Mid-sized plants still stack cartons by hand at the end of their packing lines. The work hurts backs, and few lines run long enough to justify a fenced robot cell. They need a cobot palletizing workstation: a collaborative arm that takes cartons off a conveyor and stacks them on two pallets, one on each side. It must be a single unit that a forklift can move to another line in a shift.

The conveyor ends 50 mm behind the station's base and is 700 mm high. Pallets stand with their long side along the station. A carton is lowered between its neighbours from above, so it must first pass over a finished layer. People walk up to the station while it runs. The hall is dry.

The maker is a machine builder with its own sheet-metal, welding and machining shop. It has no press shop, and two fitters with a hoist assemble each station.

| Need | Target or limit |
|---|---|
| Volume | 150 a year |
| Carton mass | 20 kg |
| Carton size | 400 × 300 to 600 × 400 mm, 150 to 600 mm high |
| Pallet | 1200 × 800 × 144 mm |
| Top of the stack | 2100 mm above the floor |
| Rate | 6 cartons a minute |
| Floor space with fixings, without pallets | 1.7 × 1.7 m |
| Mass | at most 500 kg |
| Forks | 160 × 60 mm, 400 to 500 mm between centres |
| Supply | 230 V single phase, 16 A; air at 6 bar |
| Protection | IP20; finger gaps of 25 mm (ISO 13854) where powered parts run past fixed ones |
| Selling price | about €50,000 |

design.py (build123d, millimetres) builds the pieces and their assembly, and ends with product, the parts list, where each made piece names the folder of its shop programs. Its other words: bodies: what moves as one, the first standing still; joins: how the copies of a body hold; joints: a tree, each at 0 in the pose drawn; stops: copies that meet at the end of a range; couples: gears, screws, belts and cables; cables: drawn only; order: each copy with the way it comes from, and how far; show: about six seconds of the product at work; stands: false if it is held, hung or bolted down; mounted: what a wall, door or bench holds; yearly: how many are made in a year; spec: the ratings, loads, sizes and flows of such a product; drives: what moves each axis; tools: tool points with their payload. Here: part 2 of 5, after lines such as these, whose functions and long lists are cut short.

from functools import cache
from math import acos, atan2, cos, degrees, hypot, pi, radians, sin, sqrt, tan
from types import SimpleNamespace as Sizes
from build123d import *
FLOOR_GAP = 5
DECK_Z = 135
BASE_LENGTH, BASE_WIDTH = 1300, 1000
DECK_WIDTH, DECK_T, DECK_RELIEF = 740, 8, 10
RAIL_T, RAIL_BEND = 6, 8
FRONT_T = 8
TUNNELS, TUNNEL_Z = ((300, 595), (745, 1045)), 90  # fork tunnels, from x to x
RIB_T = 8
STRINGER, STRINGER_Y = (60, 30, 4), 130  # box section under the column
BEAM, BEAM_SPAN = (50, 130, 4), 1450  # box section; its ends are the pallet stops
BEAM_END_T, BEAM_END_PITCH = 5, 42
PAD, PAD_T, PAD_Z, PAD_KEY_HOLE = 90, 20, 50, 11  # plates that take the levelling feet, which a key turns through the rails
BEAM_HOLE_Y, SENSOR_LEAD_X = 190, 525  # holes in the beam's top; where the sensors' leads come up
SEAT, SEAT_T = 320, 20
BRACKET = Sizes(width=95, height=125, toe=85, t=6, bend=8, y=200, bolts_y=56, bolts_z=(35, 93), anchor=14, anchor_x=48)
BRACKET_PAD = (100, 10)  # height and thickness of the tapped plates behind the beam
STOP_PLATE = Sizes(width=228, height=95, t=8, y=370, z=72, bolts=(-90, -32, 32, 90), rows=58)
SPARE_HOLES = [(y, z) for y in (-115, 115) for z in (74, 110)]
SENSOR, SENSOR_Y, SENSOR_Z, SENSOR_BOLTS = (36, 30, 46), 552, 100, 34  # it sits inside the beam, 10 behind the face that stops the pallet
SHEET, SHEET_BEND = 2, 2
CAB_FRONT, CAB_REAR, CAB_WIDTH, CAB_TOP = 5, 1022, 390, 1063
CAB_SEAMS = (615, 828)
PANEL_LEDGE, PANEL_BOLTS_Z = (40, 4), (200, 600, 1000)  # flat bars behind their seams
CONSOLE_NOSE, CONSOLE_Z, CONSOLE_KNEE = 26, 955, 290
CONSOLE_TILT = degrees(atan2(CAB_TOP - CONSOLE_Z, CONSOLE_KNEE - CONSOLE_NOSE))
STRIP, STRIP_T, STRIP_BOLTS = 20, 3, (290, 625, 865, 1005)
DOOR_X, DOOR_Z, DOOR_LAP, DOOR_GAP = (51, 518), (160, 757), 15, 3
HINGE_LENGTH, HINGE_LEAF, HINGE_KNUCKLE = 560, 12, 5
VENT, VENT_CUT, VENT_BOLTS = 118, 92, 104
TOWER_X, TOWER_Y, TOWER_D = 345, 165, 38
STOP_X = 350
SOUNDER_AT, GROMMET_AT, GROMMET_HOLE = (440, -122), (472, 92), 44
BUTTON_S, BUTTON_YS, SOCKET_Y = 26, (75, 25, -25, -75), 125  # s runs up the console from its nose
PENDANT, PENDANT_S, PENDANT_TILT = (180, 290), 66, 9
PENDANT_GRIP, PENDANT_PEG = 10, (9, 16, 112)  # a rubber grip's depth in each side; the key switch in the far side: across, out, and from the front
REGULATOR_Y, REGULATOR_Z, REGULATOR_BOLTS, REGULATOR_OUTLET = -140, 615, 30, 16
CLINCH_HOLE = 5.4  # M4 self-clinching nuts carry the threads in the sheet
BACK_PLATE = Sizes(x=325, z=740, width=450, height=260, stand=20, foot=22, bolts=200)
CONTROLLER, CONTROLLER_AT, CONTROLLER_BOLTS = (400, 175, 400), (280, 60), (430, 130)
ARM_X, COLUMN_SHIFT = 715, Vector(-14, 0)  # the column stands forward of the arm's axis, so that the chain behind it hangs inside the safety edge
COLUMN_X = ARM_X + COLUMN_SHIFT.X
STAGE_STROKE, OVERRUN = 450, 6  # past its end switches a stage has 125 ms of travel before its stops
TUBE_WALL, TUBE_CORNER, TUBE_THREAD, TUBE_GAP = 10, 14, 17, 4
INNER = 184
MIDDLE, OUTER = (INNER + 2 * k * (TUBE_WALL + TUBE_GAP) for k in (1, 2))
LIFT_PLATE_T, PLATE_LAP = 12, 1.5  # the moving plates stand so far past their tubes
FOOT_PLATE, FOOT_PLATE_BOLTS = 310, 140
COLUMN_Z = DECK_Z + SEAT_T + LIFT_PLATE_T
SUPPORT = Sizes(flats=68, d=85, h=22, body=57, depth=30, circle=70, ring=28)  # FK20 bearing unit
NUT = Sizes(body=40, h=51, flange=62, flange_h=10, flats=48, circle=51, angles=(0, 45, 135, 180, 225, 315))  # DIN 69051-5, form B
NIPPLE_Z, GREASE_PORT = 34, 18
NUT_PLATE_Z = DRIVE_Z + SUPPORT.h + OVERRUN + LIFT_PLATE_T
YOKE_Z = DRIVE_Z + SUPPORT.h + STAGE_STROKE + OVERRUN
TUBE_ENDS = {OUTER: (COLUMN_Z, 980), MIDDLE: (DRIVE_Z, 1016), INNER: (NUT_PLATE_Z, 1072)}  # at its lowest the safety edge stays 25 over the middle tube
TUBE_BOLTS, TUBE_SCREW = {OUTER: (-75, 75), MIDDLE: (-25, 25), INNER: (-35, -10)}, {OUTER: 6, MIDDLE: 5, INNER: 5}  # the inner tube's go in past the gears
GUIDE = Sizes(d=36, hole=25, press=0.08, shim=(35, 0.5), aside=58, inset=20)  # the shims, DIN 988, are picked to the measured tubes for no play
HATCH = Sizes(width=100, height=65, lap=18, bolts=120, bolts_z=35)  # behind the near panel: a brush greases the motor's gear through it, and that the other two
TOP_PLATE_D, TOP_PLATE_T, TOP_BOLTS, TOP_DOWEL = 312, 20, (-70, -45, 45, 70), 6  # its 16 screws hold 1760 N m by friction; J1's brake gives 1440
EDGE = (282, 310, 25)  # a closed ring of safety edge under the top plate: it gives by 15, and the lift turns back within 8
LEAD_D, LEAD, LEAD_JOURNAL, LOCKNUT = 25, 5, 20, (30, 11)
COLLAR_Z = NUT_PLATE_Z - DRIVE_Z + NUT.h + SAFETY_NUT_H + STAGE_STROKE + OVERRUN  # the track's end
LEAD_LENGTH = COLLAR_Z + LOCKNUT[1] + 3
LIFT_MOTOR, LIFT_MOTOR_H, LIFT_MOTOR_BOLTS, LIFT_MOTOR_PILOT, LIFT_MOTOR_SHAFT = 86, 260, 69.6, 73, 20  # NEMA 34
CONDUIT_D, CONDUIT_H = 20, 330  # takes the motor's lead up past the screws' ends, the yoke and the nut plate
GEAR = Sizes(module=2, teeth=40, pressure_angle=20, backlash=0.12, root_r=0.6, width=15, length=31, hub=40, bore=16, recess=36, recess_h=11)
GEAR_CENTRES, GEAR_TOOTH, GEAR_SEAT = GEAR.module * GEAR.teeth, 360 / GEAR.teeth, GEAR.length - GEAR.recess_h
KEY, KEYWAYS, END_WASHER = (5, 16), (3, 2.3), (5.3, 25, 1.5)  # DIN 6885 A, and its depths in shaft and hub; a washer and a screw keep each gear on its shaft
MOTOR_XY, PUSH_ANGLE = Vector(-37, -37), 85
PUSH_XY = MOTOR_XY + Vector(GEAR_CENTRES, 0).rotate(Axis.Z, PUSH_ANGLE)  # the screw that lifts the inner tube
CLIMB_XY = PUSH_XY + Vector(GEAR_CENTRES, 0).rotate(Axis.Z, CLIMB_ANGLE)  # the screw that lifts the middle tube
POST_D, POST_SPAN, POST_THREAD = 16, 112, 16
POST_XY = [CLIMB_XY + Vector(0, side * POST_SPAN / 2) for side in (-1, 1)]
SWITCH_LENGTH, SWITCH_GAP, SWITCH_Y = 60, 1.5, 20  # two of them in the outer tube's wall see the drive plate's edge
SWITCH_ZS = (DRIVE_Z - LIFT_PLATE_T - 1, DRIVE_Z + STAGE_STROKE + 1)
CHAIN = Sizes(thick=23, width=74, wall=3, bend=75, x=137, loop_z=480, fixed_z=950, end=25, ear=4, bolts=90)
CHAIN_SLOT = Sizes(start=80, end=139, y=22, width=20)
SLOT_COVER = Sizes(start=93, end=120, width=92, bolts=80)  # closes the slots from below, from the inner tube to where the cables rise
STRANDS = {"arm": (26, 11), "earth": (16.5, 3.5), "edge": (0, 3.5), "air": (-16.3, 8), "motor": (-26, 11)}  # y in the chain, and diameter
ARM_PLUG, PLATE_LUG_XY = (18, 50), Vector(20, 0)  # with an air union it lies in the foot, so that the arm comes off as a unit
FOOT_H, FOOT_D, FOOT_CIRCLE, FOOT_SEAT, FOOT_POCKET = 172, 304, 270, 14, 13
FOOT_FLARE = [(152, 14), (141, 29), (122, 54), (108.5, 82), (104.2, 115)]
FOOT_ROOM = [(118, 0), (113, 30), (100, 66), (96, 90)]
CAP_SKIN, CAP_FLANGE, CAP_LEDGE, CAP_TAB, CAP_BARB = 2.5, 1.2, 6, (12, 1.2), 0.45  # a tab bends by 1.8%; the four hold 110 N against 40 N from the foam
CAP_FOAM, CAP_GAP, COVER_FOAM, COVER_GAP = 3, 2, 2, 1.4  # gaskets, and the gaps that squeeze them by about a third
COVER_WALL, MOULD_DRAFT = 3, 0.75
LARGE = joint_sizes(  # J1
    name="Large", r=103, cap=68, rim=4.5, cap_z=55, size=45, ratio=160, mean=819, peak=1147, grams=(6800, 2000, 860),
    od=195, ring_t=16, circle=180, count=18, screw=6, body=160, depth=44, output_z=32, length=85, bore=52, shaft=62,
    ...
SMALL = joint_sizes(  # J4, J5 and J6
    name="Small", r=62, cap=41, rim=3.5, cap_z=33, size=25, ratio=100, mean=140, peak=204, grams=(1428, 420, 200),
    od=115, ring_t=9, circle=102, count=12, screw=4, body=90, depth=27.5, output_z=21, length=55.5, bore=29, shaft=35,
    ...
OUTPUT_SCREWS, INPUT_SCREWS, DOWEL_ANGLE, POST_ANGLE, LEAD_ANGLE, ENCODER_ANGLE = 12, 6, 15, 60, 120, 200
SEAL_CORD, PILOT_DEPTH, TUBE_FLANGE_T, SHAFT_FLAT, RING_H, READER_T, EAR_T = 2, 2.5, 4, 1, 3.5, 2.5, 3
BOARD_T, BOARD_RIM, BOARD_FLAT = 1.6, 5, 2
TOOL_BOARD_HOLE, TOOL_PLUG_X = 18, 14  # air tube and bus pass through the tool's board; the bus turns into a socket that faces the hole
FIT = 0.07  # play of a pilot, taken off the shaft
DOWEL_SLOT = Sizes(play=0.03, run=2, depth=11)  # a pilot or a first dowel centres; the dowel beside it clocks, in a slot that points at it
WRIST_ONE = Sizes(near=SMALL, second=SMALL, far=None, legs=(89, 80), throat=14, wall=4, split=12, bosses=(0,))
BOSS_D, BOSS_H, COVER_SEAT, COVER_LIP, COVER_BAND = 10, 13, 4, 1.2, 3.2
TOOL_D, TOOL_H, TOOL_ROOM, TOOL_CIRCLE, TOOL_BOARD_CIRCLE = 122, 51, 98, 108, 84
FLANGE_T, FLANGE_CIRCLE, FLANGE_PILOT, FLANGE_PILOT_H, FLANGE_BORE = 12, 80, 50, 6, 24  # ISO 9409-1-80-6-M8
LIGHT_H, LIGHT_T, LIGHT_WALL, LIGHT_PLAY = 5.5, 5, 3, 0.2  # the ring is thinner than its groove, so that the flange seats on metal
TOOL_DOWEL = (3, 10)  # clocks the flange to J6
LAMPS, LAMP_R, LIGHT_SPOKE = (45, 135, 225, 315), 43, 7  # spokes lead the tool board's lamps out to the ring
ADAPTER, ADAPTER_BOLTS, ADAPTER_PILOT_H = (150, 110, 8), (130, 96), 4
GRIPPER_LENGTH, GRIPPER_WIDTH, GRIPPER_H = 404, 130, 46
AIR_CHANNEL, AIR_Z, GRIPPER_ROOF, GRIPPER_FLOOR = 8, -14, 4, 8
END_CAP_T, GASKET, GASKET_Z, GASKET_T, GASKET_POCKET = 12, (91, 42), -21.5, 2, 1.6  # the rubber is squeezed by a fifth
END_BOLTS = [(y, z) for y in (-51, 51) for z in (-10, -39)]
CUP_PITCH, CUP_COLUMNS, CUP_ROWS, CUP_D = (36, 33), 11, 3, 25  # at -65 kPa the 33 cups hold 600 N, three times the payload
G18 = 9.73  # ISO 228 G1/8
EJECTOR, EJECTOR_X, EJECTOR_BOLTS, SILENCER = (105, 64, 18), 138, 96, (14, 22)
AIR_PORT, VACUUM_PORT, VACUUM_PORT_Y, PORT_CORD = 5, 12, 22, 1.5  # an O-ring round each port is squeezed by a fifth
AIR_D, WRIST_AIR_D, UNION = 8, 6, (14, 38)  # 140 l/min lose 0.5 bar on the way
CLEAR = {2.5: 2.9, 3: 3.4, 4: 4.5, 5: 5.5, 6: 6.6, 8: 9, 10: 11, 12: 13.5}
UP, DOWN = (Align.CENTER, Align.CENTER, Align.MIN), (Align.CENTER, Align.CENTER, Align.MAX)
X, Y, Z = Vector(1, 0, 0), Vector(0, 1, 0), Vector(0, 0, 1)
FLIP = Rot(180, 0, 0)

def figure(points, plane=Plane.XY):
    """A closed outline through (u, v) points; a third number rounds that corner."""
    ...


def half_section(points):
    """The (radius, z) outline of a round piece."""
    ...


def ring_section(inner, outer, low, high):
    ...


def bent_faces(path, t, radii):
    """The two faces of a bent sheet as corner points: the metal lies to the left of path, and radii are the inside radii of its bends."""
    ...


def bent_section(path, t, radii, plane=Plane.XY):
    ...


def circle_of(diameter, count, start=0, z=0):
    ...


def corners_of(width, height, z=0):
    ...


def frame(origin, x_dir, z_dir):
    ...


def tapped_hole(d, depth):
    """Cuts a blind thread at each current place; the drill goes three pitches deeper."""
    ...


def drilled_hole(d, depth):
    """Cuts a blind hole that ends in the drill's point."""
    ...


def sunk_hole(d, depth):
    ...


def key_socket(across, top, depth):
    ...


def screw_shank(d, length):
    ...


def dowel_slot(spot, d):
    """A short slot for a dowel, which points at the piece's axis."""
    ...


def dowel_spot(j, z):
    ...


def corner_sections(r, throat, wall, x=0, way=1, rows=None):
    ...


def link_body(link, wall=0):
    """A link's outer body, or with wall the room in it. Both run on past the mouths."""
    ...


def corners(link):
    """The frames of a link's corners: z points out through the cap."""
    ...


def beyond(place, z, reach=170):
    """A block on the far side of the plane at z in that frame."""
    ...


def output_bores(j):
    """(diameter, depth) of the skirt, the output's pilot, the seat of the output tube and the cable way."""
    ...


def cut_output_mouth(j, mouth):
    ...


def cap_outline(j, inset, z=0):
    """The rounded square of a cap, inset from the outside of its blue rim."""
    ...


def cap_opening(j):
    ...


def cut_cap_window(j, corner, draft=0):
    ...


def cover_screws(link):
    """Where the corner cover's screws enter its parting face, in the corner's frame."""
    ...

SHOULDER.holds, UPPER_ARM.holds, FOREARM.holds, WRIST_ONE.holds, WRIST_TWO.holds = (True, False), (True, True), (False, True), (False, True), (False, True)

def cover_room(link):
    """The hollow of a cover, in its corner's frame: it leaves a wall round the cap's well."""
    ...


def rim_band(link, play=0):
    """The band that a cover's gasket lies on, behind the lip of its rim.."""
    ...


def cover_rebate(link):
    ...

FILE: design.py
def make_cover(link):
    """The outer corner of a link, cut from its skin. The screws that join the link are driven through the opening that it closes."""
    rebate = cover_rebate(link)
    with BuildPart() as cover:
        add(corners(link)[0].inverse() * link_body(link))
        add(beyond(Location(), link.split), mode=Mode.INTERSECT)
        add(cover_room(link), mode=Mode.SUBTRACT)
        add(rebate, mode=Mode.SUBTRACT)
        cut_cap_window(link.near, Location(), MOULD_DRAFT)
        with Locations(*(p + Z * COVER_SEAT for p in cover_screws(link))):
            Cone(6.2 / 2, 6.2 / 2 + 70 * tan(radians(MOULD_DRAFT)), 70, align=UP, mode=Mode.SUBTRACT)
            Hole(CLEAR[3] / 2, COVER_SEAT)
    return cover.part


def make_cover_gasket(link):
    band = rim_band(link, 0.2)
    with BuildPart() as gasket:
        extrude(band, COVER_FOAM, dir=Z)
    return gasket.part


def corner_skin(j, wall):
    """A plain corner of this size, in the corner's own frame."""
    return corners(WRIST_ONE)[0].inverse() * Solid.make_loft(corner_sections(j.r, 20, wall))


def cap_room(j):
    return Solid.extrude_taper(cap_outline(j, cap_opening(j) + 2.2, j.cap_z - 1), 40 * Z, MOULD_DRAFT) & corner_skin(j, CAP_SKIN)


def cap_catch(j):
    """Where a tab's outer face and the tip of its barb lie."""
    return j.cap - cap_opening(j) - 0.4, j.cap_z - CAP_LEDGE - 0.2 - CAP_BARB


def make_cap(j):
    """Closes the way to the plugs. Four tabs snap behind the ledge, with ramps that let go to a blade in the seam; its flange carries the rim."""
    (wide, thick), (edge, catch), reach = CAP_TAB, cap_catch(j), 0.4 + CAP_BARB
    tab = [(edge, j.cap_z + 1), (edge, catch + reach), (edge + reach, catch), (edge + reach, catch - 0.4), (edge - 0.2, catch - 3.2), (edge - thick + 0.12, catch - 3.2), (edge - thick, j.cap_z + 1)]
    with BuildPart() as cap:
        extrude(cap_outline(j, j.rim, j.cap_z), 40, taper=MOULD_DRAFT)
        add(corner_skin(j, 0), mode=Mode.INTERSECT)
        extrude(cap_outline(j, 0.3, j.cap_z), CAP_FLANGE)
        add(cap_room(j), mode=Mode.SUBTRACT)
        for turn in (0, 90, 180, 270):
            extrude(figure(tab, Plane.XZ.rotated((0, 0, turn))), wide / 2, both=True)
    return cap.part


def make_cap_gasket(j):
    with BuildPart() as gasket:
        extrude(cap_outline(j, 0.6), CAP_FOAM)
        extrude(cap_outline(j, 3.8), CAP_FOAM, mode=Mode.SUBTRACT)
    return gasket.part


def rim_room(j):
    return Solid.extrude_taper(cap_outline(j, j.rim - 0.2, j.cap_z), 45 * Z, MOULD_DRAFT)


def make_cap_rim(j):
    """The trim ring round a cap."""
    with BuildPart() as rim:
        extrude(cap_outline(j, 0.3, j.cap_z + CAP_FLANGE), 40, taper=MOULD_DRAFT)
        add(corner_skin(j, 0), mode=Mode.INTERSECT)
        add(rim_room(j), mode=Mode.SUBTRACT)
    return rim.part


FOOT_MOUTH = frame((0, 0, FOOT_H), X, Z)
FOOT_DOWELS = circle_of(FOOT_CIRCLE, 2, 90)


def foot_section(under=0, over=0):
    """Half of the foot as it is cast, with stock under and over it."""
    web = FOOT_H - LARGE.web
    inside = [(FOOT_ROOM[0][0] + under / 6, -under), *FOOT_ROOM[1:], (FOOT_ROOM[-1][0] - 1, web - 6), (FOOT_ROOM[-1][0] - 7, web), (0, web), (0, FOOT_H + over), (LARGE.r - over / 50, FOOT_H + over), FOOT_FLARE[-1]]
    with BuildSketch(Plane.XZ) as section:
        with BuildLine():
            Polyline(FOOT_FLARE[0], (FOOT_D / 2 + 0.3 + under / 50, -under), *inside)
            Spline(*FOOT_FLARE[::-1], tangents=((0.03, -1), (0.5, -0.85)))
        make_face()
    return section.sketch


def foot_pocket():
    """The notch round a foot bolt, open to the outside."""
    r, a = FOOT_POCKET, radians(20)
    nose = [Vector(FOOT_CIRCLE / 2 - r * sin(a), side * r * cos(a)) for side in (1, -1)]
    mouth = [p + Vector(cos(a), side * sin(a)) * 45 for p, side in zip(nose, (1, -1))]
    return Face(Wire([Edge.make_three_point_arc(nose[0], (FOOT_CIRCLE / 2 - r, 0), nose[1]), *Wire.make_polygon([nose[1], mouth[1], mouth[0], nose[0]], close=False).edges()]))


def make_foot():
    slot = dowel_slot(FOOT_DOWELS[1], 8)
    with BuildPart() as foot:
        revolve(foot_section())
        cut_output_mouth(LARGE, FOOT_MOUTH)
        for k in range(6):
            extrude(Rot(0, 0, 60 * k) * Pos(0, 0, FOOT_SEAT) * foot_pocket(), 80, dir=Z, mode=Mode.SUBTRACT)
        with Locations(*circle_of(FOOT_CIRCLE, 6, z=FOOT_SEAT)):
            Hole(CLEAR[12] / 2, FOOT_SEAT)
        with Locations(Pos(FOOT_DOWELS[0]) * FLIP):
            drilled_hole(8, 12)
        extrude(slot, DOWEL_SLOT.depth, dir=Z, mode=Mode.SUBTRACT)
    return foot.part


# ================================================================ tool end and gripper; z points back toward the wrist
TOOL_PORT_Z = -(SMALL.heads + TOOL_H) / 2 - 1
TOOL_PORT_ANGLES = (45, 90)
TOOL_SCREWS = circle_of(TOOL_CIRCLE, 8, 22.5)
WRIST_SCREWS = circle_of(SMALL.output_circle, OUTPUT_SCREWS, z=SMALL.output_z + SMALL.grip)
FLANGE_DOWEL, TOOL_DOWEL_AT = circle_of(FLANGE_CIRCLE, 1)[0], circle_of(TOOL_CIRCLE, 1)[0]


def tool_ports():
    """The frames of the two tool sockets; z points out of the housing."""
    return [Rot(0, 0, a) * frame((TOOL_D / 2, 0, TOOL_PORT_Z), Z, X) for a in TOOL_PORT_ANGLES]


def tool_housing_outline():
    r, inside, z = TOOL_D / 2, [], 0
    for k, (d, depth) in enumerate(output_bores(SMALL)):
        inside += [(d / 2 + 0.5, z), (d / 2, z - 0.5)] if k < 3 else [(d / 2, z)]
        inside.append((d / 2, z := -min(depth, SMALL.heads)))
    inside += [(TOOL_ROOM / 2, z), (TOOL_ROOM / 2, 0.5 - TOOL_H), (TOOL_ROOM / 2 + 0.5, -TOOL_H)]
    return [(r - 0.4, 0), (r, -0.4), (r, -TOOL_H)], inside[::-1]


def make_tool_housing():
    j = SMALL
    outside, inside = tool_housing_outline()
    with BuildPart() as housing:
        revolve(half_section(outside + inside))
        with Locations(FLIP * Pos(0, 0, j.heads)):
            with Locations(*circle_of(j.output_circle, OUTPUT_SCREWS)):
                Hole(CLEAR[j.output_screw] / 2, j.grip)
            with Locations(dowel_spot(j, 0)):
                Hole(j.dowel / 2, j.grip)
            with Locations(*circle_of(TOOL_BOARD_CIRCLE, 3, POST_ANGLE)):
                Hole(3 / 2, j.grip + PILOT_DEPTH)
        with Locations(*(Pos(p - Z * TOOL_H) * FLIP for p in TOOL_SCREWS)):
            tapped_hole(4, 10)
        with Locations(Pos(TOOL_DOWEL_AT - Z * TOOL_H) * FLIP):
            drilled_hole(TOOL_DOWEL[0], TOOL_DOWEL[1] / 2 + 1)
        with Locations(*tool_ports()):
            Hole(8 / 2, (TOOL_D - TOOL_ROOM) / 2 + 1)
    return housing.part


def tool_flange_outline():
    r, pilot, neck = TOOL_D / 2, (TOOL_ROOM - FIT) / 2, TOOL_D / 2 - LIGHT_WALL - LIGHT_PLAY
    outside = [(pilot - 0.4, 2), (pilot, 1.6), (pilot, 0), (neck, 0), (neck, -LIGHT_H), (r, -LIGHT_H), (r, 0.5 - FLANGE_T), (r - 0.5, -FLANGE_T)]
    inside = [(FLANGE_PILOT / 2 + 0.5, -FLANGE_T), (FLANGE_PILOT / 2, 0.5 - FLANGE_T), (FLANGE_PILOT / 2, FLANGE_PILOT_H - FLANGE_T), (FLANGE_BORE / 2, FLANGE_PILOT_H - FLANGE_T), (FLANGE_BORE / 2, 2)]
    return outside, inside


def light_spokes(width):
    return [(Rot(0, 0, a) * Pos(LAMP_R + 10, 0) * SlotCenterToCenter(20, width)).face() for a in LAMPS]


def make_tool_flange():
    (outside, inside), spokes = tool_flange_outline(), light_spokes(LIGHT_SPOKE + 2 * LIGHT_PLAY)
    with BuildPart() as flange:
        revolve(half_section(outside + inside))
        with Locations(*(Pos(p - Z * FLANGE_T) * FLIP for p in TOOL_SCREWS)):
            CounterBoreHole(CLEAR[4] / 2, 7.5 / 2, 4.5, FLANGE_T)
        with Locations(*circle_of(FLANGE_CIRCLE, 6, 30, 2), FLANGE_DOWEL + 2 * Z):
            Hole(8 / 2, FLANGE_T + 2)
        with Locations(TOOL_DOWEL_AT):
            Hole(TOOL_DOWEL[0] / 2, FLANGE_T)
        extrude([Pos(0, 0, -LIGHT_H) * spoke for spoke in spokes], LIGHT_H + 2, mode=Mode.SUBTRACT)
    return flange.part


def make_light_ring():
    spokes = light_spokes(LIGHT_SPOKE)
    with BuildPart() as ring:
        with BuildSketch():
            Circle(TOOL_D / 2)
            Circle(TOOL_D / 2 - LIGHT_WALL, mode=Mode.SUBTRACT)
            add(spokes)
            Circle(TOOL_D / 2, mode=Mode.INTERSECT)
        extrude(amount=LIGHT_T)
    return ring.part


def make_tool_board():
    with BuildPart() as board:
        with BuildSketch():
            Circle(TOOL_BOARD_CIRCLE / 2 + BOARD_RIM)
            Circle(TOOL_BOARD_HOLE / 2, mode=Mode.SUBTRACT)
            with PolarLocations(TOOL_BOARD_CIRCLE / 2, 3, POST_ANGLE):
                Circle(3.2 / 2, mode=Mode.SUBTRACT)
        extrude(amount=BOARD_T)
    return board.part


def make_tool_socket():
    with BuildPart() as socket:
        revolve(half_section([(0, -9), (4, -9), (4, 0), (5.5, 0), (5.5, 3), (4, 3), (4, 7), (0, 7)]))
    return socket.part


def make_adapter():
    length, width, t = ADAPTER
    with BuildPart() as plate:
        with BuildSketch():
            RectangleRounded(length, width, 10)
        extrude(amount=-t)
        r = (FLANGE_PILOT - FIT) / 2
        revolve(half_section([(0, 0), (r, 0), (r, ADAPTER_PILOT_H - 0.5), (r - 0.5, ADAPTER_PILOT_H), (0, ADAPTER_PILOT_H)]))
        Hole(FLANGE_BORE / 2)
        with Locations(*(Pos(p - Z * t) * FLIP for p in circle_of(FLANGE_CIRCLE, 6, 30))):
            sunk_hole(8, t)
        with Locations(FLANGE_DOWEL):
            Hole(8 / 2, t)
        with Locations(*corners_of(*ADAPTER_BOLTS)):
            Hole(CLEAR[5] / 2, t)
    return plate.part


def gripper_section():
    """The extrusion, in (y, z): a vacuum chamber, an air channel in its roof and a T-slot along each side."""
    w, h = GRIPPER_WIDTH / 2, GRIPPER_H
    side = [(w - 9, 0, 2), (w, -9, 2), (w, -21), (w - 3, -21), (w - 3, -17), (w - 16, -17, 2), (w - 16, -31, 2), (w - 3, -31), (w - 3, -27), (w, -27), (w, 9 - h, 1), (w - 7, 9 - h, 1), (w - 7, -h, 2)]
    room = [(8, AIR_Z - 7, 4), (8, -GRIPPER_ROOF, 2), (42, -GRIPPER_ROOF, 3), (42, GRIPPER_FLOOR - h, 3)]
    both = lambda points: points + [(-y, *rest) for y, *rest in points[::-1]]
    with BuildSketch() as section:
        add(figure(both(side)))
        add(figure(both(room)), mode=Mode.SUBTRACT)
        with Locations((0, AIR_Z)):
            Circle(AIR_CHANNEL / 2, mode=Mode.SUBTRACT)
    return section.sketch


def cup_spots():
    return [Vector((i - (CUP_COLUMNS - 1) / 2) * CUP_PITCH[0], (k - (CUP_ROWS - 1) / 2) * CUP_PITCH[1], -GRIPPER_H) for i in range(CUP_COLUMNS) for k in range(CUP_ROWS)]


def gripper_ends():
    """The frames of the profile's ends; z points out."""
    return [frame((side * GRIPPER_LENGTH / 2, 0, 0), side * Y, side * X) for side in (1, -1)]


VALVE_SCREWS, PLUG_THREAD = [X * -28, X * 28], 10
VALVE_SOCKET = frame((0, EJECTOR[1] / 2 + 7, TOOL_PORT_Z + TOOL_H + FLANGE_T + ADAPTER[2]), X, Y)
EJECTOR_PORTS = [(Vector(), AIR_PORT), (Y * VACUUM_PORT_Y, VACUUM_PORT)]
EJECTOR_SCREWS = [Vector(EJECTOR_X, side * EJECTOR_BOLTS / 2, 0) for side in (-1, 1)]


def make_gripper_body():
    with BuildPart() as body:
        extrude(Plane.YZ * gripper_section(), GRIPPER_LENGTH / 2, both=True)
        with Locations(*(Pos(p) * FLIP for p in cup_spots())):
            Hole(G18 / 2, GRIPPER_FLOOR + 1)
        with Locations(*corners_of(*ADAPTER_BOLTS), *EJECTOR_SCREWS):
            tapped_hole(5, 10)
        with Locations(*(end * Pos(p) for end in gripper_ends() for p in END_BOLTS)):
            tapped_hole(5, 14)
        with Locations((0, 0, 0), *(end * Pos(0, AIR_Z) for end in gripper_ends())):  # air comes in at the middle; plugs close the channel's ends
            tapped_hole(G18, PLUG_THREAD)
        with Locations((EJECTOR_X, 0, 0)):  # and goes out to the ejector
            drilled_hole(AIR_PORT, -AIR_Z)
        with Locations((EJECTOR_X, VACUUM_PORT_Y, 0)):
            Hole(VACUUM_PORT / 2, GRIPPER_ROOF + 1)
    return body.part


def end_cap_outline(grow):
    w, top, low = GRIPPER_WIDTH / 2 + grow, grow, -GRIPPER_H - grow
    return figure([(10 - w, top, 5), (w - 10, top, 5), (w, top - 10, 5), (w, low, 8), (-w, low, 8), (-w, top - 10, 5)])


def gasket_outline(grow=0):
    w, h = GASKET[0] / 2 + grow, GASKET[1] / 2 + grow
    return figure([(u * w, GASKET_Z + v * h, 6 + grow) for u, v in ((-1, -1), (1, -1), (1, 1), (-1, 1))])


def make_end_cap():
    with BuildPart() as cap:
        extrude(end_cap_outline(3), END_CAP_T)
        extrude(gasket_outline(0.5), GASKET_POCKET, mode=Mode.SUBTRACT)
        with Locations(*(Vector(*p, END_CAP_T) for p in END_BOLTS)):
            sunk_hole(5, END_CAP_T)
    return cap.part


def make_end_gasket():
    with BuildPart() as gasket:
        extrude(gasket_outline(), GASKET_T)
    return gasket.part


def make_channel_plug():
    with BuildPart() as plug:
        revolve(half_section([*screw_shank(G18, 8), (G18 / 2, 0), (0, 0)]))
        key_socket(5, 0, 4)
    return plug.part


def make_cup_fitting():
    with BuildPart() as fitting:
        with BuildSketch():
            RegularPolygon(14 / 2, 6, major_radius=False)
        extrude(amount=-5)
        revolve(half_section([(0, -11.5), (3, -11.5), (4.2, -9.9), (4.2, -9.5), (3.5, -9), (3.5, 0), (G18 / 2, 0), (G18 / 2, 7), (G18 / 2 - 0.5, 7.5), (0, 7.5)]))
        Hole(3.5 / 2)
    return fitting.part

def make_cup():
    r = CUP_D / 2
    outside = [(5, -5), (5, -9), (r - 0.5, -12), (r - 0.5, -13), (7, -16), (r - 0.5, -19), (r - 0.5, -20), (7, -23), (r, -28)]
    with BuildPart() as cup:
        revolve(half_section(outside + [(x - 1.5, z) for x, z in outside[::-1]]))
    return cup.part


def make_ejector():
    length, width, high = EJECTOR
    with BuildPart() as ejector:
        Box(length, width, high, align=UP)
        with BuildSketch():
            SlotCenterToCenter(EJECTOR_BOLTS, 14, rotation=90)
        extrude(amount=8)
        with Locations(frame((length / 2, 0, high - SILENCER[0] / 2 - 0.5), Y, X)):  # the exhaust's silencer
            Cylinder(SILENCER[0] / 2, SILENCER[1], align=UP)
        with Locations(*((0, p.Y, 8) for p in EJECTOR_SCREWS)):
            Hole(CLEAR[5] / 2)
        with Locations(*(p + Z * high for p in VALVE_SCREWS)):
            Hole(4 / 2, 9)
        for at, d in EJECTOR_PORTS:
            with Locations(Pos(at) * FLIP):
                CounterBoreHole(d / 2, d / 2 + PORT_CORD + 0.6, 0.8 * PORT_CORD, 10)
    return ejector.part


def make_ejector_hood():
    length, width, high = EJECTOR
    with BuildPart() as hood:
        extrude(figure([(-width / 2, high), (width / 2, high), (width / 2, high + 14, 4), (width / 2 - 14, high + 26, 6), (14 - width / 2, high + 26, 6), (-width / 2, high + 14, 4)], Plane.YZ), length / 2 - 12, both=True)
        with Locations(*(p + Z * (high + 26) for p in VALVE_SCREWS)):
            CounterBoreHole(CLEAR[4] / 2, 8 / 2, 6)
        with Locations(VALVE_SOCKET):
            Cylinder(8 / 2, 7, align=DOWN)
    return hood.part


def make_air_fitting():
    with BuildPart() as fitting:
        with BuildSketch():
            RegularPolygon(13 / 2, 6, major_radius=False)
        extrude(amount=5)
        revolve(half_section([(0, -6), (G18 / 2, -6), (G18 / 2, 0), (6, 0), (6, 16), (0, 16)]))
        with Locations((0, 0, 16)):
            CounterBoreHole(4 / 2, WRIST_AIR_D / 2 + 0.05, 13)
    return fitting.part


def make_arm_plug():
    """A mated pair in the arm's cable.."""
    d, long = ARM_PLUG
    with BuildPart() as plug:
        revolve(ring_section(STRANDS["arm"][1], d, -long / 2, long / 2))
    return plug.part


def make_union(outlet):
    """Joins two lengths of air tube.."""
    r, half = UNION[0] / 2, UNION[1] / 2
    with BuildPart() as union:
        revolve(half_section([(AIR_D / 2, -half), (r, -half), (r, half), (outlet / 2, half), (outlet / 2, 3), (AIR_D / 2, 1)]))
    return union.part


# ================================================================ lift; plates lie with their top at z = 0
SUPPORT_SCREWS = circle_of(SUPPORT.circle, 4, 45)
NUT_SCREWS = [Vector(NUT.circle / 2, 0).rotate(Axis.Z, angle) for angle in NUT.angles]
CLIMB_NUT_TURN = -90  # its nipple faces the rear
MOTOR_SCREWS = corners_of(LIFT_MOTOR_BOLTS, LIFT_MOTOR_BOLTS)
SHAFT_XY = [MOTOR_XY, CLIMB_XY, PUSH_XY]
GEAR_Z = -SUPPORT.depth - 1  # top of the gears' teeth, from the top of the drive plate
MOTOR_SEAT_Z, SCREW_SEAT_Z = GEAR_Z - GEAR.width + GEAR.length, GEAR_Z - GEAR.recess_h  # the shafts' shoulders: the motor's gear has its hub up, the screws' have theirs down
HATCH_AT = frame((0, -OUTER / 2, 0), X, -Y)
GUIDE_LEVELS = [(INNER, False), (MIDDLE, True), (MIDDLE, False), (OUTER, True)]
HATCH_SCREWS = [Vector(side * HATCH.bolts / 2, HATCH.bolts_z) for side in (-1, 1)]
SWITCH_PLACES = [frame((-OUTER / 2, SWITCH_Y, z), -Y, -X) for z in SWITCH_ZS]
TOP_DOWELS = circle_of(INNER - TUBE_WALL, 2, 90)
TOP_SLOT_AT = frame((0, -INNER / 2, TUBE_ENDS[INNER][1] - TUBE_ENDS[INNER][0]), X, -Y)
CHAIN_SCREWS = [Vector(0, side * CHAIN.bolts / 2) for side in (-1, 1)]
SLOT_COVER_SCREWS = [Vector((SLOT_COVER.start + SLOT_COVER.end) / 2, side * SLOT_COVER.bolts / 2) for side in (-1, 1)]


def round_square(side, offset, z=0):
    """Places on all four sides of a square, side from its middle."""
    return [Vector(side, along, z).rotate(Axis.Z, turn) for turn in (0, 90, 180, 270) for along in offset]


def tube_bolts(size, z=0):
    """In the tube's lower end; the outer and the inner tube have one more in each corner."""
    corner = INNER / 2 - TUBE_CORNER + (TUBE_CORNER + (size - INNER - TUBE_WALL) / 2) / sqrt(2)
    return round_square((size - TUBE_WALL) / 2, TUBE_BOLTS[size], z) + (corners_of(2 * corner, 2 * corner, z) if size != MIDDLE else [])


def top_bolts(z=0):
    return round_square((INNER - TUBE_WALL) / 2, TOP_BOLTS, z)


def over_column(spots):
    """Places that go with the column, from the arm's axis."""
    return [COLUMN_SHIFT + p for p in spots]


def column_bolts(z=0):
    return round_square(FOOT_PLATE_BOLTS, (-100, 0, 100), z)


def tube_outline(size, inset=0):
    with BuildSketch() as outline:
        RectangleRounded(size - 2 * inset, size - 2 * inset, TUBE_CORNER + (size - INNER) / 2 - inset)
    return outline.sketch


def tube_section(size):
    with BuildSketch() as section:
        add(tube_outline(size))
        add(tube_outline(size, TUBE_WALL), mode=Mode.SUBTRACT)
    return section.sketch


def guide_z(size, top):
    return TUBE_ENDS[size][1] - GUIDE.inset if top else TUBE_ENDS[size][0] + GUIDE.inset


def on_walls(size, z):
    """Frames on the tube's outside, in the tracks of the guide pads; z is a height with the lift down."""
    return [Rot(0, 0, turn) * frame((size / 2, side * GUIDE.aside, z - TUBE_ENDS[size][0]), Y, X) for turn in (0, 90, 180, 270) for side in (-1, 1)]


def guide_places(size, top):
    """The sliding faces of eight guide pads, z into the pad: they bear inward at a tube's top, and outward at its bottom."""
    return [wall * (Pos(0, 0, -TUBE_WALL - TUBE_GAP) if top else Pos(0, 0, TUBE_GAP) * FLIP) for wall in on_walls(size, guide_z(size, top))]


def grease_ports(size):
    """A gun reaches the pushing nut's nipple with the lift down, and the climbing nut's with the lift up."""
    low = TUBE_ENDS[size][0]
    climbing = frame((size / 2, CLIMB_XY.Y, YOKE_Z + LIFT_PLATE_T + NIPPLE_Z - low - STAGE_STROKE * (size == MIDDLE)), Y, X)
    return [frame((PUSH_XY.X, size / 2, NUT_PLATE_Z + NIPPLE_Z - low), -X, Y), *([climbing] if size != INNER else [])]


def hatch_opening():
    return figure([(-HATCH.width / 2, -20, 10), (HATCH.width / 2, -20, 10), (HATCH.width / 2, HATCH.height, 10), (-HATCH.width / 2, HATCH.height, 10)])


def top_slot():
    """The second dowel's slot runs right through the inner tube's wall, behind the safety edge."""
    return SlotCenterToCenter(2 * DOWEL_SLOT.depth, TOP_DOWEL + DOWEL_SLOT.play, rotation=90).face()


def make_tube(size):
    (low, high), slot = TUBE_ENDS[size], top_slot()
    pads = [wall for tube, top in GUIDE_LEVELS if tube == size for wall in on_walls(size, guide_z(size, top))]
    with BuildPart() as tube:
        extrude(tube_section(size), high - low)
        with Locations(*(Pos(p) * FLIP for p in tube_bolts(size))):
            tapped_hole(TUBE_SCREW[size], TUBE_THREAD)
        for places, d in ((pads, GUIDE.hole), (grease_ports(size), GREASE_PORT)):
            for place in places:
                with Locations(place):
                    Hole(d / 2, TUBE_WALL)
        if size == INNER:
            with Locations(*top_bolts(high - low)):
                tapped_hole(6, TUBE_THREAD)
            with Locations(TOP_DOWELS[0] + Z * (high - low)):
                drilled_hole(TOP_DOWEL, 11)
            extrude(TOP_SLOT_AT * slot, -TUBE_WALL, mode=Mode.SUBTRACT)
        if size == OUTER:
            extrude(HATCH_AT * hatch_opening(), -TUBE_WALL, mode=Mode.SUBTRACT)
            with Locations(*(HATCH_AT * Pos(p) for p in HATCH_SCREWS)):
                Hole(4 / 2, TUBE_WALL)
            with Locations(*(Pos(0, 0, -low) * place for place in SWITCH_PLACES)):
                Hole(8 / 2, TUBE_WALL)
    return tube.part


def make_hatch():
    w, top = HATCH.width / 2 + HATCH.lap, HATCH.height + HATCH.lap
    with BuildPart() as hatch:
        with BuildSketch():
            add(figure([(-w, 1, 3), (w, 1, 3), (w, top, 3), (-w, top, 3)]))
            with Locations(*HATCH_SCREWS):
                Circle(CLEAR[4] / 2, mode=Mode.SUBTRACT)
        extrude(amount=SHEET)
    return hatch.part


def guide_pad_outline():
    """From the sliding face to the end of the spigot, which fills its hole."""
    r, spigot, head, end = GUIDE.d / 2, (GUIDE.hole + GUIDE.press) / 2, TUBE_GAP - GUIDE.shim[1], TUBE_GAP + TUBE_WALL - 0.5
    return [(r - 1, 0), (r, 1), (r, head), (spigot, head), (spigot, end - 0.5), (spigot - 0.5, end)]


def make_guide_pad():
    outline = guide_pad_outline()
    with BuildPart() as pad:
        revolve(half_section([(0, 0), *outline, (0, outline[-1][1])]))
    return pad.part


def make_column_foot_plate():
    with BuildPart() as plate:
        with BuildSketch():
            RectangleRounded(FOOT_PLATE, FOOT_PLATE, 15)
            with Locations(*tube_bolts(MIDDLE), *tube_bolts(INNER)):  # the moving tubes' screws go in through here
                Circle(10 / 2, mode=Mode.SUBTRACT)
            with Locations(*column_bolts()):
                Circle(CLEAR[8] / 2, mode=Mode.SUBTRACT)
        extrude(amount=-LIFT_PLATE_T)
        with Locations(*(Pos(p) * FLIP for p in tube_bolts(OUTER, -LIFT_PLATE_T))):
            sunk_hole(6, LIFT_PLATE_T)
        with Locations(*(Pos(p - Z * LIFT_PLATE_T) * FLIP for p in POST_XY)):
            sunk_hole(8, LIFT_PLATE_T)
    return plate.part


DRIVE_SEATS = list(zip(SHAFT_XY, (LIFT_MOTOR_PILOT, SUPPORT.body, SUPPORT.body)))


def make_drive_plate(stock=0):
    """Its three seats set the gears' centres; stock is what the laser leaves in them."""
    with BuildPart() as plate:
        with BuildSketch():
            add(tube_outline(MIDDLE, -PLATE_LAP))
            for spots, d in (*(([xy], d - 2 * stock) for xy, d in DRIVE_SEATS), (POST_XY, POST_D + 1), (tube_bolts(INNER), 9)):
                with Locations(*spots):
                    Circle(d / 2, mode=Mode.SUBTRACT)
        extrude(amount=-LIFT_PLATE_T)
        for spots, d in ((tube_bolts(MIDDLE) + [MOTOR_XY + p for p in MOTOR_SCREWS], CLEAR[5]), ([xy + p for xy in SHAFT_XY[1:] for p in SUPPORT_SCREWS], 6)):
            with Locations(*spots):
                Hole(d / 2)
    return plate.part


def make_nut_plate():
    """Closes the inner tube and hangs on the pushing nut; motor, posts and yoke pass through its window."""
    w, motor = INNER / 2 - TUBE_WALL - 0.5, MOTOR_XY.Y + LIFT_MOTOR / 2 + 3
    with BuildPart() as plate:
        with BuildSketch():
            add(tube_outline(INNER, -PLATE_LAP))
            add(figure([(-w, -w, 4), (w, -w, 4), (w, w, 4), (motor, w, 4), (motor, motor, 4), (-w, motor, 4)]), mode=Mode.SUBTRACT)
            with Locations(PUSH_XY):
                Circle(LEAD_D / 2 + 1, mode=Mode.SUBTRACT)
        extrude(amount=-LIFT_PLATE_T)
        for spots, d in ((tube_bolts(INNER), CLEAR[5]), ([PUSH_XY + p for p in NUT_SCREWS], 6)):
            with Locations(*spots):
                Hole(d / 2)
    return plate.part


def make_yoke():
    """Stands on the posts, and carries the nut that the lift climbs through."""
    with BuildPart() as yoke:
        with BuildSketch():
            x, y, half, edge = CLIMB_XY.X - NUT.flange / 2, CLIMB_XY.Y, POST_SPAN / 2 + 11, INNER / 2 - TUBE_WALL - 3
            add(figure([(x, y - half, 6), (edge, y - half, 6), (edge, y + half, 6), (x, y + half, 6)]))
            with Locations(CLIMB_XY):
                Circle(LEAD_D / 2 + 1, mode=Mode.SUBTRACT)
        extrude(amount=-LIFT_PLATE_T)
        for spots, d in ((POST_XY, CLEAR[8]), ([CLIMB_XY + p.rotate(Axis.Z, CLIMB_NUT_TURN) for p in NUT_SCREWS], 6)):
            with Locations(*spots):
                Hole(d / 2)
    return yoke.part


def make_post():
    with BuildPart() as post:
        Cylinder(POST_D / 2, YOKE_Z - COLUMN_Z, align=UP)
        with Locations(FLIP, Pos(0, 0, YOKE_Z - COLUMN_Z)):
            tapped_hole(8, POST_THREAD)
    return post.part


def top_plate_outline():
    r = TOP_PLATE_D / 2
    return [(r - 3, 0), (r, -3), (r, 2 - TOP_PLATE_T), (r - 2, -TOP_PLATE_T)]


def chain_slots():
    s = CHAIN_SLOT
    return [(Pos(COLUMN_SHIFT) * Pos((s.start + s.end) / 2, side * s.y) * RectangleRounded(s.end - s.start, s.width, 6.5)).face() for side in (-1, 1)]


def make_top_plate():
    slots = chain_slots()
    with BuildPart() as plate:
        revolve(half_section([(0, 0), *top_plate_outline(), (0, -TOP_PLATE_T)]))
        extrude(slots, -TOP_PLATE_T, mode=Mode.SUBTRACT)
        with Locations(*over_column(top_bolts())):
            sunk_hole(6, TOP_PLATE_T)
        for spots, d in ((circle_of(FOOT_CIRCLE, 6), 12), (FOOT_DOWELS, 8), (over_column(TOP_DOWELS), TOP_DOWEL), (over_column([MOTOR_XY]), CONDUIT_D), (over_column([PLATE_LUG_XY]), 5)):
            with Locations(*spots):
                Hole(d / 2)
        with Locations(*(Pos(p + Vector(CHAIN.x, 0, -TOP_PLATE_T)) * FLIP for p in over_column(CHAIN_SCREWS))):
            tapped_hole(5, 10)
        with Locations(*(Pos(p - Z * TOP_PLATE_T) * FLIP for p in over_column(SLOT_COVER_SCREWS))):
            tapped_hole(4, 7)
    return plate.part


def make_slot_cover():
    """Lies under the top plate, with its upper face at z = 0."""
    c = SLOT_COVER
    with BuildPart() as cover:
        with BuildSketch():
            with Locations(((c.start + c.end) / 2, 0)):
                RectangleRounded(c.end - c.start, c.width, 3)
            with Locations(*SLOT_COVER_SCREWS):
                Circle(CLEAR[4] / 2, mode=Mode.SUBTRACT)
        extrude(amount=-SHEET)
    return cover.part


def make_safety_edge():
    """It runs all round, outside the chain."""
    with BuildPart() as edge:
        revolve(ring_section(*EDGE[:2], -EDGE[2], 0))
    return edge.part


def make_chain_top_end():
    """Open toward the column, where the cables turn into the top plate's slots."""
    c = CHAIN
    with BuildPart() as end:
        Box(c.thick, c.width, c.end, align=DOWN)
        with BuildSketch():
            SlotCenterToCenter(c.bolts, 12, rotation=90)
        extrude(amount=-c.ear)
        with Locations((-c.wall, 0, 0)):
            Box(c.thick, c.width - 2 * c.wall, c.end, align=DOWN, mode=Mode.SUBTRACT)
        with Locations(*CHAIN_SCREWS):
            Hole(CLEAR[5] / 2)
    return end.part


def make_chain_wall_end():
    """Its back lies on z = 0, and its y points up."""
    c, middle = CHAIN, CAB_REAR - SHEET - COLUMN_X - CHAIN.x - 2 * CHAIN.bend
    with BuildPart() as end:
        Box(c.bolts + 14, c.end, middle - c.thick / 2 + c.wall, align=UP)
        with Locations((0, 0, middle)):
            Box(c.width, c.end, c.thick)
            Box(c.width - 2 * c.wall, c.end, c.thick - 2 * c.wall, mode=Mode.SUBTRACT)
        with GridLocations(c.bolts, 0, 2, 1):
            Hole(4 / 2)
    return end.part


def make_conduit():
    with BuildPart() as conduit:
        revolve(ring_section(0, CONDUIT_D, -10, CONDUIT_H))
        for z in (0, CONDUIT_H - 20):
            with BuildSketch(Plane.XY.offset(z)):
                RegularPolygon(24 / 2, 6, major_radius=False)
            extrude(amount=6)
        revolve(ring_section(0, CONDUIT_D - 3, -10, CONDUIT_H - 20), mode=Mode.SUBTRACT)
        Hole(STRANDS["motor"][1] / 2 + 0.05)
    return conduit.part


def key_outline(shoulder=0):
    """A key in the plane of its keyway's floor, which faces +x; the gear's seat hangs from the shoulder."""
    with BuildSketch(Plane((GEAR.bore / 2 - KEYWAYS[0], 0, shoulder - GEAR_SEAT / 2), Z, X)) as outline:
        SlotOverall(KEY[1], KEY[0])
    return outline.sketch


def make_key():
    with BuildPart() as key:
        extrude(key_outline(), KEY[0])
    return key.part


def gear_seat(shoulder):
    """The outline of a shaft's end, from its axis to its shoulder. It stops short of the hub's face, so that the washer clamps the gear."""
    r, end = GEAR.bore / 2 - 0.01, shoulder - GEAR_SEAT + 0.5
    return [(0, end), (r - 0.5, end), (r, end + 0.5), (r, shoulder)]


def cut_gear_seat(shoulder):
    extrude(key_outline(shoulder), KEY[0], mode=Mode.SUBTRACT)
    with Locations(Pos(0, 0, gear_seat(shoulder)[0][1]) * FLIP):
        Hole(5 / 2, 12)


def make_ball_screw():
    """Its track is left off."""
    seat, r = LEAD_JOURNAL / 2, LEAD_D / 2
    with BuildPart() as screw:
        revolve(half_section([*gear_seat(SCREW_SEAT_Z), (seat, SCREW_SEAT_Z), (seat, SUPPORT.h - 1), (r, SUPPORT.h - 1), (r, COLLAR_Z), (seat, COLLAR_Z),
                              (seat, LEAD_LENGTH - 1), (seat - 1, LEAD_LENGTH), (0, LEAD_LENGTH)]))
        cut_gear_seat(SCREW_SEAT_Z)
    return screw.part


NIPPLE_AT = frame((0, NUT.body / 2, NIPPLE_Z), -X, Y)


def make_ball_nut():
    with BuildPart() as nut:
        with BuildSketch():
            Circle(NUT.flange / 2)
            Rectangle(NUT.flange, NUT.flats, mode=Mode.INTERSECT)
        extrude(amount=NUT.flange_h)
        Cylinder(NUT.body / 2, NUT.h, align=UP)
        Hole(LEAD_D / 2 + 0.1)
        with Locations(*NUT_SCREWS):
            Hole(CLEAR[6] / 2)
        with Locations(NIPPLE_AT):
            Hole(6 / 2, 6)
    return nut.part


def make_grease_nipple():
    with BuildPart() as nipple:
        with BuildSketch(Plane.XY.offset(1)):
            RegularPolygon(7 / 2, 6, major_radius=False)
        extrude(amount=3)
        revolve(half_section([(0.8, -4.5), (3, -4.5), (3, 4), (2.2, 5), (2.2, 7), (3.25, 8), (3.25, 9.5), (2, 11), (0.8, 11)]))
    return nipple.part


def make_support_housing():
    with BuildPart() as housing:
        with BuildSketch():
            Circle(SUPPORT.d / 2)
            Rectangle(SUPPORT.flats, SUPPORT.flats, mode=Mode.INTERSECT)
        extrude(amount=SUPPORT.h)
        Cylinder((SUPPORT.body - FIT) / 2, SUPPORT.depth, align=DOWN)
        Hole(SUPPORT.ring / 2 + 0.25)
        with Locations(*(p + Z * SUPPORT.h for p in SUPPORT_SCREWS)):
            CounterBoreHole(CLEAR[6] / 2, 11 / 2, 10, SUPPORT.h)
    return housing.part


def make_lift_motor():
    with BuildPart() as motor:
        with BuildSketch():
            RectangleRounded(LIFT_MOTOR, LIFT_MOTOR, 6)
        extrude(amount=LIFT_MOTOR_H)
        with Locations(*(p * 1.1 + Z * 10 for p in MOTOR_SCREWS)):
            Box(19, 19, LIFT_MOTOR_H, align=UP, mode=Mode.SUBTRACT)
        Cylinder((LIFT_MOTOR_PILOT - FIT) / 2, 1.6, align=DOWN)
        with Locations(*(p + Z * 10 for p in MOTOR_SCREWS)):
            Hole(5 / 2, 10)
        with Locations((0, 0, LIFT_MOTOR_H)):
            Hole(CONDUIT_D / 2, 12)
        with Locations((0, 0, -2)):
            Cylinder(LIFT_MOTOR_SHAFT / 2 + 0.1, 42, align=UP, mode=Mode.SUBTRACT)
    return motor.part


def make_lift_motor_shaft():
    r = LIFT_MOTOR_SHAFT / 2
    with BuildPart() as shaft:
        revolve(half_section([*gear_seat(MOTOR_SEAT_Z), (r, MOTOR_SEAT_Z), (r, 39.8), (0, 39.8)]))
        cut_gear_seat(MOTOR_SEAT_Z)
    return shaft.part


def gear_outline():
    """The blank: outside from the recessed face to the hub's end, then inside the same way."""
    g, tip = GEAR, GEAR_CENTRES / 2 + GEAR.module
    outside = [(tip - 0.5, 0), (tip, -0.5), (tip, 0.5 - g.width), (tip - 0.5, -g.width), (g.hub / 2, -g.width), (g.hub / 2, 0.5 - g.length), (g.hub / 2 - 0.5, -g.length)]
    inside = [(g.recess / 2 + 0.5, 0), (g.recess / 2, -0.5), (g.recess / 2, -g.recess_h), (g.bore / 2 + 0.5, -g.recess_h), (g.bore / 2, -g.recess_h - 0.5), (g.bore / 2, 0.5 - g.length), (g.bore / 2 + 0.5, -g.length)]
    return outside, inside


def tooth_gap():
    """The gap that follows the tooth on +x: two involute flanks and a rounded root."""
    g, pitch = GEAR, GEAR_CENTRES / 2
    base, root, over = pitch * cos(radians(g.pressure_angle)), pitch - 1.25 * g.module, pitch + 1.1 * g.module
    involute = lambda r: degrees(tan(acos(base / r)) - acos(base / r))
    half = lambda r: GEAR_TOOTH / 4 + degrees(g.backlash / 4 / pitch) + involute(r) - involute(pitch)
    spot = lambda r, angle: Vector(r, 0).rotate(Axis.Z, GEAR_TOOTH / 2 + angle)
    floor, edges = half(root + g.root_r) - degrees(g.root_r / root), []
    for side in (-1, 1):
        flank = Edge.make_three_point_arc(*(spot(r, side * half(r)) for r in (over, pitch, root + g.root_r)))
        edges += [flank, Edge.make_tangent_arc(flank @ 1, flank % 1, spot(root, side * floor))]
    return Face(Wire([*edges, Edge.make_line(spot(root, -floor), spot(root, floor)), Edge.make_line(edges[0] @ 0, edges[2] @ 0)]))


def make_lift_gear():
    """Its recess takes a screw's locknut, so that the teeth run close to the bearing."""
    (outside, inside), gap = gear_outline(), tooth_gap()
    with BuildPart() as gear:
        revolve(half_section(outside + inside[::-1]))
        extrude([gap.rotate(Axis.Z, k * GEAR_TOOTH) for k in range(GEAR.teeth)], GEAR.width, dir=-Z, mode=Mode.SUBTRACT)
        Box(GEAR.bore / 2 + KEYWAYS[1], KEY[0], GEAR.length, align=(Align.MIN, Align.CENTER, Align.MAX), mode=Mode.SUBTRACT)
    return gear.part


def make_end_switch():
    with BuildPart() as switch:
        Cylinder(8 / 2, SWITCH_LENGTH, align=UP)
    return switch.part


# ================================================================ base
BASE_H = DECK_Z - FLOOR_GAP
RIB_XS = [x for start, end in TUNNELS for x in (start - RIB_T, end)]
PAD_SPOTS = [Vector(x, side * (BASE_WIDTH / 2 - RAIL_T - PAD / 2), PAD_Z) for x in (FRONT_T + PAD / 2, BASE_LENGTH - PAD / 2) for side in (-1, 1)]
STRIP_Y = CAB_WIDTH / 2 + STRIP / 2
STRIP_SCREWS = [Vector(x, side * STRIP_Y) for x in STRIP_BOLTS for side in (-1, 1)]
CONTROLLER_SCREWS = [Vector(CONTROLLER_AT) + p for p in corners_of(*CONTROLLER_BOLTS)]
BRACKET_BOLTS = [(side * BRACKET.bolts_y / 2, z) for side in (-1, 1) for z in BRACKET.bolts_z]
STOP_BOLTS = [(y, side * STOP_PLATE.rows / 2) for y in STOP_PLATE.bolts for side in (-1, 1)]


def make_deck():
    with BuildPart() as deck:
        with BuildSketch():
            with Locations((FRONT_T, 0)):
                Rectangle(BASE_LENGTH - FRONT_T, DECK_WIDTH, align=(Align.MIN, Align.CENTER))
            with Locations((SENSOR_LEAD_X, -STRINGER_Y), (SENSOR_LEAD_X, STRINGER_Y)):
                Circle(16 / 2, mode=Mode.SUBTRACT)
            with Locations(*((BASE_LENGTH, side * DECK_WIDTH / 2) for side in (-1, 1))):  # reliefs where the seams to rail and beam meet
                Circle(DECK_RELIEF, mode=Mode.SUBTRACT)
        extrude(amount=-DECK_T)
        with Locations(*STRIP_SCREWS):
            Hole(5 / 2)
        with Locations(*CONTROLLER_SCREWS):
            Hole(6 / 2)
    return deck.part


def make_near_rail():
    with BuildPart() as rail:
        section = bent_section([(-DECK_WIDTH / 2, DECK_Z), (-BASE_WIDTH / 2, DECK_Z), (-BASE_WIDTH / 2, FLOOR_GAP)], RAIL_T, [RAIL_BEND], Plane.YZ.offset(FRONT_T))
        extrude(section, BASE_LENGTH - FRONT_T)
        for start, end in TUNNELS:
            extrude(figure([(start, 0), (end, 0), (end, TUNNEL_Z, 4), (start, TUNNEL_Z, 4)], Plane.XZ), BASE_WIDTH, mode=Mode.SUBTRACT)
        with Locations(*((p.X, p.Y, DECK_Z) for p in PAD_SPOTS if p.Y < 0)):
            Hole(PAD_KEY_HOLE / 2, RAIL_T)
    return rail.part


def make_far_rail():
    near = make_near_rail()
    with BuildPart() as rail:
        mirror(near, Plane.XZ)
    return rail.part


def make_rib():
    """A wall of a fork tunnel, drawn as seen along the base."""
    w, deck, rail, half = BASE_WIDTH / 2 - RAIL_T, DECK_Z - DECK_T, DECK_Z - RAIL_T, STRINGER[0] / 2 + 0.5
    side = [(w, FLOOR_GAP), (w, rail - 10), (w - 10, rail), (DECK_WIDTH / 2 + 0.5, rail), (DECK_WIDTH / 2 + 0.5, deck),
            (STRINGER_Y + half, deck), (STRINGER_Y + half, deck - STRINGER[1]), (STRINGER_Y - half, deck - STRINGER[1]), (STRINGER_Y - half, deck)]
    with BuildPart() as rib:
        extrude(figure(side + [(-y, z) for y, z in side[::-1]]), RIB_T)
    return rib.part


def box_section(width, height, wall):
    with BuildSketch() as section:
        RectangleRounded(width, height, 1.5 * wall)
        RectangleRounded(width - 2 * wall, height - 2 * wall, 0.5 * wall, mode=Mode.SUBTRACT)
    return section.sketch


def make_stringer():
    with BuildPart() as stringer:
        extrude(Plane.YZ.offset(FRONT_T) * box_section(*STRINGER), BASE_LENGTH - FRONT_T)
        with Locations((SENSOR_LEAD_X, 0, STRINGER[1] / 2)):
            Hole(16 / 2, STRINGER[2])
    return stringer.part


def on_beam(y, z, x=-BEAM[0] / 2):
    return frame((x, y, z - FLOOR_GAP - BEAM[1] / 2), Y, -X)


def sensor_window():
    w, h = SENSOR[1] / 2 + 0.5, SENSOR[2] / 2 + 0.5
    return figure([(-w, -h, 4.5), (w, -h, 4.5), (w, h, 4.5), (-w, h, 4.5)])


def make_beam():
    width, height, wall = BEAM
    with BuildPart() as beam:
        extrude(Plane.XZ * box_section(*BEAM), BEAM_SPAN / 2, both=True)
        for side in (-1, 1):
            extrude(on_beam(side * SENSOR_Y, SENSOR_Z) * sensor_window(), -wall, mode=Mode.SUBTRACT)
            for places, d in (([on_beam(side * SENSOR_Y, SENSOR_Z + k * SENSOR_BOLTS / 2, width / 2 - wall) for k in (-1, 1)], 4),
                              ([on_beam(side * STRINGER_Y, DECK_Z - DECK_T - STRINGER[1] / 2)], 20),  # the sensor's sleeved lead
                              ([Pos(0, side * BEAM_HOLE_Y, height / 2)], 12)):
                with Locations(*places):
                    Hole(d / 2, wall)
    return beam.part


def make_bracket_pad():
    with BuildPart() as pad:
        with BuildSketch():
            with Locations((0, sum(BRACKET.bolts_z) / 2)):
                RectangleRounded(BRACKET.width, BRACKET_PAD[0], 5)
        extrude(amount=BRACKET_PAD[1])
        with Locations(*BRACKET_BOLTS):
            Hole(8 / 2)
    return pad.part


def make_beam_end():
    with BuildPart() as plate:
        with BuildSketch():
            RectangleRounded(BEAM[0], BEAM[1], 1.5 * BEAM[2])
        extrude(amount=BEAM_END_T)
        with GridLocations(0, BEAM_END_PITCH, 1, 3):  # for a longer pallet stop
            Hole(12 / 2)
    return plate.part


def make_front_plate():
    w = BASE_WIDTH / 2
    with BuildPart() as plate:
        extrude(figure([(-w, FLOOR_GAP), (w, FLOOR_GAP), (w, DECK_Z, RAIL_BEND + RAIL_T), (-w, DECK_Z, RAIL_BEND + RAIL_T)]), FRONT_T)
        with Locations(*((side * BRACKET.y + y, z) for side in (-1, 1) for y, z in BRACKET_BOLTS), *SPARE_HOLES,
                       *((side * STOP_PLATE.y + y, STOP_PLATE.z + z) for side in (-1, 1) for y, z in STOP_BOLTS)):
            Hole(8 / 2)
    return plate.part


def make_foot_pad():
    with BuildPart() as pad:
        with BuildSketch():
            RectangleRounded(PAD, PAD, 6)
        extrude(amount=PAD_T)
        Hole(16 / 2)
    return pad.part


def make_levelling_foot():
    with BuildPart() as foot:
        revolve(half_section([(0, 0), (35, 0), (35, 6), (14, 16), (8, 16), (8, 96), (0, 96)]))
        key_socket(8, 96, 8)
    return foot.part


def make_column_seat():
    with BuildPart() as seat:
        with BuildSketch():
            RectangleRounded(SEAT, SEAT, 20)
        extrude(amount=SEAT_T)
        with Locations(*column_bolts()):
            Hole(8 / 2)
    return seat.part


def make_floor_bracket():
    """Its back lies on x = 0, its toe points to -x."""
    b = BRACKET
    with BuildPart() as bracket:
        extrude(bent_section([(-b.toe, 0), (0, 0), (0, b.height)], b.t, [b.bend], Plane.XZ), b.width / 2, both=True)
        with BuildSketch(Plane.YZ):
            with Locations(*BRACKET_BOLTS):
                SlotCenterToCenter(6, CLEAR[8], rotation=90)
        extrude(amount=-b.t, mode=Mode.SUBTRACT)
        with Locations((-b.anchor_x, 0, b.t)):  # M12 floor anchor
            Hole(b.anchor / 2, b.t)
    return bracket.part


def make_stop_plate():
    with BuildPart() as plate:
        with BuildSketch():
            RectangleRounded(STOP_PLATE.width, STOP_PLATE.height, 5)
            with Locations(*STOP_BOLTS):
                Circle(CLEAR[8] / 2, mode=Mode.SUBTRACT)
        extrude(amount=STOP_PLATE.t)
    return plate.part


def make_pallet_sensor():
    deep, wide, high = SENSOR
    with BuildPart() as sensor:
        with BuildSketch():
            RectangleRounded(wide, high, 4)
        extrude(amount=deep)
        with Locations((0, 0, deep)):
            Hole(14 / 2, 1)
            with GridLocations(0, SENSOR_BOLTS, 1, 2):
                CounterBoreHole(CLEAR[4] / 2, 8 / 2, 5)
    return sensor.part


# ================================================================ cabinet
SIDE = CAB_WIDTH / 2
ROOF = [(CAB_REAR, CAB_TOP), (CONSOLE_KNEE, CAB_TOP), (CONSOLE_NOSE, CONSOLE_Z), (CAB_FRONT, CONSOLE_Z)]
CONSOLE = Pos(CONSOLE_NOSE, 0, CONSOLE_Z) * Rot(0, -CONSOLE_TILT, 0)
HOLDER_AT = CONSOLE * Pos(PENDANT_S - SHEET, 0, 0)
PENDANT_GRIP_Y = PENDANT[1] / 2 - 3 - PENDANT_GRIP / 2
PENDANT_FACE = Pos(2.5, 0, 26) * Rot(0, -PENDANT_TILT, 0)
DOOR_Y, TONGUE_Z = -SIDE - DOOR_GAP - SHEET, -SHEET - DOOR_GAP - SHEET

HINGE_AT = Vector(DOOR_X[1] + HINGE_KNUCKLE / 2 + 0.4, -SIDE - HINGE_KNUCKLE / 2 - 0.3, sum(DOOR_Z) / 2)
BACK_PLATE_SCREWS = [Vector(BACK_PLATE.x, BACK_PLATE.z) + p for p in corners_of(BACK_PLATE.width + BACK_PLATE.foot, BACK_PLATE.bolts)]
BUTTON_PLACES = [CONSOLE * Pos(BUTTON_S, y, 0) for y in BUTTON_YS]
SOCKET_AT = CONSOLE * Pos(BUTTON_S, SOCKET_Y, 0)
TOWER_PLACES = [Pos(TOWER_X, side * TOWER_Y, CAB_TOP) for side in (-1, 1)]
REGULATOR_SCREWS = [Vector(side * REGULATOR_BOLTS / 2, 32) for side in (-1, 1)]
STOP_AT, SOUNDER_PLACE = Pos(STOP_X, 0, CAB_TOP), Pos(*SOUNDER_AT, CAB_TOP)
PANEL_X, PANEL_WIDTH = sum(CAB_SEAMS) / 2, CAB_SEAMS[1] - CAB_SEAMS[0]
PANEL_SCREWS = [Vector(side * (PANEL_WIDTH / 2 - PANEL_LEDGE[0] / 4), z) for side in (-1, 1) for z in PANEL_BOLTS_Z]


def near_wall(x, z, y=-SIDE):
    """A frame on the door's side, z pointing out and y up."""
    return frame((x, y, z), X, -Y)


def far_wall(x, z, y=SIDE):
    return frame((x, y, z), -X, Y)


def front_wall(y, z, x=CAB_FRONT):
    return frame((x, y, z), -Y, -X)


def rear_wall(y, z, x=CAB_REAR):
    return frame((x, y, z), Y, X)


def cut_under_roof():
    under = bent_faces(ROOF, SHEET, [SHEET_BEND] * 2)[1]
    extrude(figure([*under, (CAB_FRONT, DECK_Z), (CAB_REAR, DECK_Z)], Plane.XZ), CAB_WIDTH, both=True, mode=Mode.INTERSECT)


def cut_window(place, width, height, radius):
    w, h = width / 2, height / 2
    extrude(place * figure([(-w, -h, radius), (w, -h, radius), (w, h, radius), (-w, h, radius)]), -SHEET, mode=Mode.SUBTRACT)


def cut_holes(places, d):
    with Locations(*places):
        Hole(d / 2, SHEET)


def cut_vent(place):
    cut_window(place, VENT_CUT, VENT_CUT, 6)
    cut_holes([place * Pos(p) for p in corners_of(VENT_BOLTS, VENT_BOLTS)], CLINCH_HOLE)
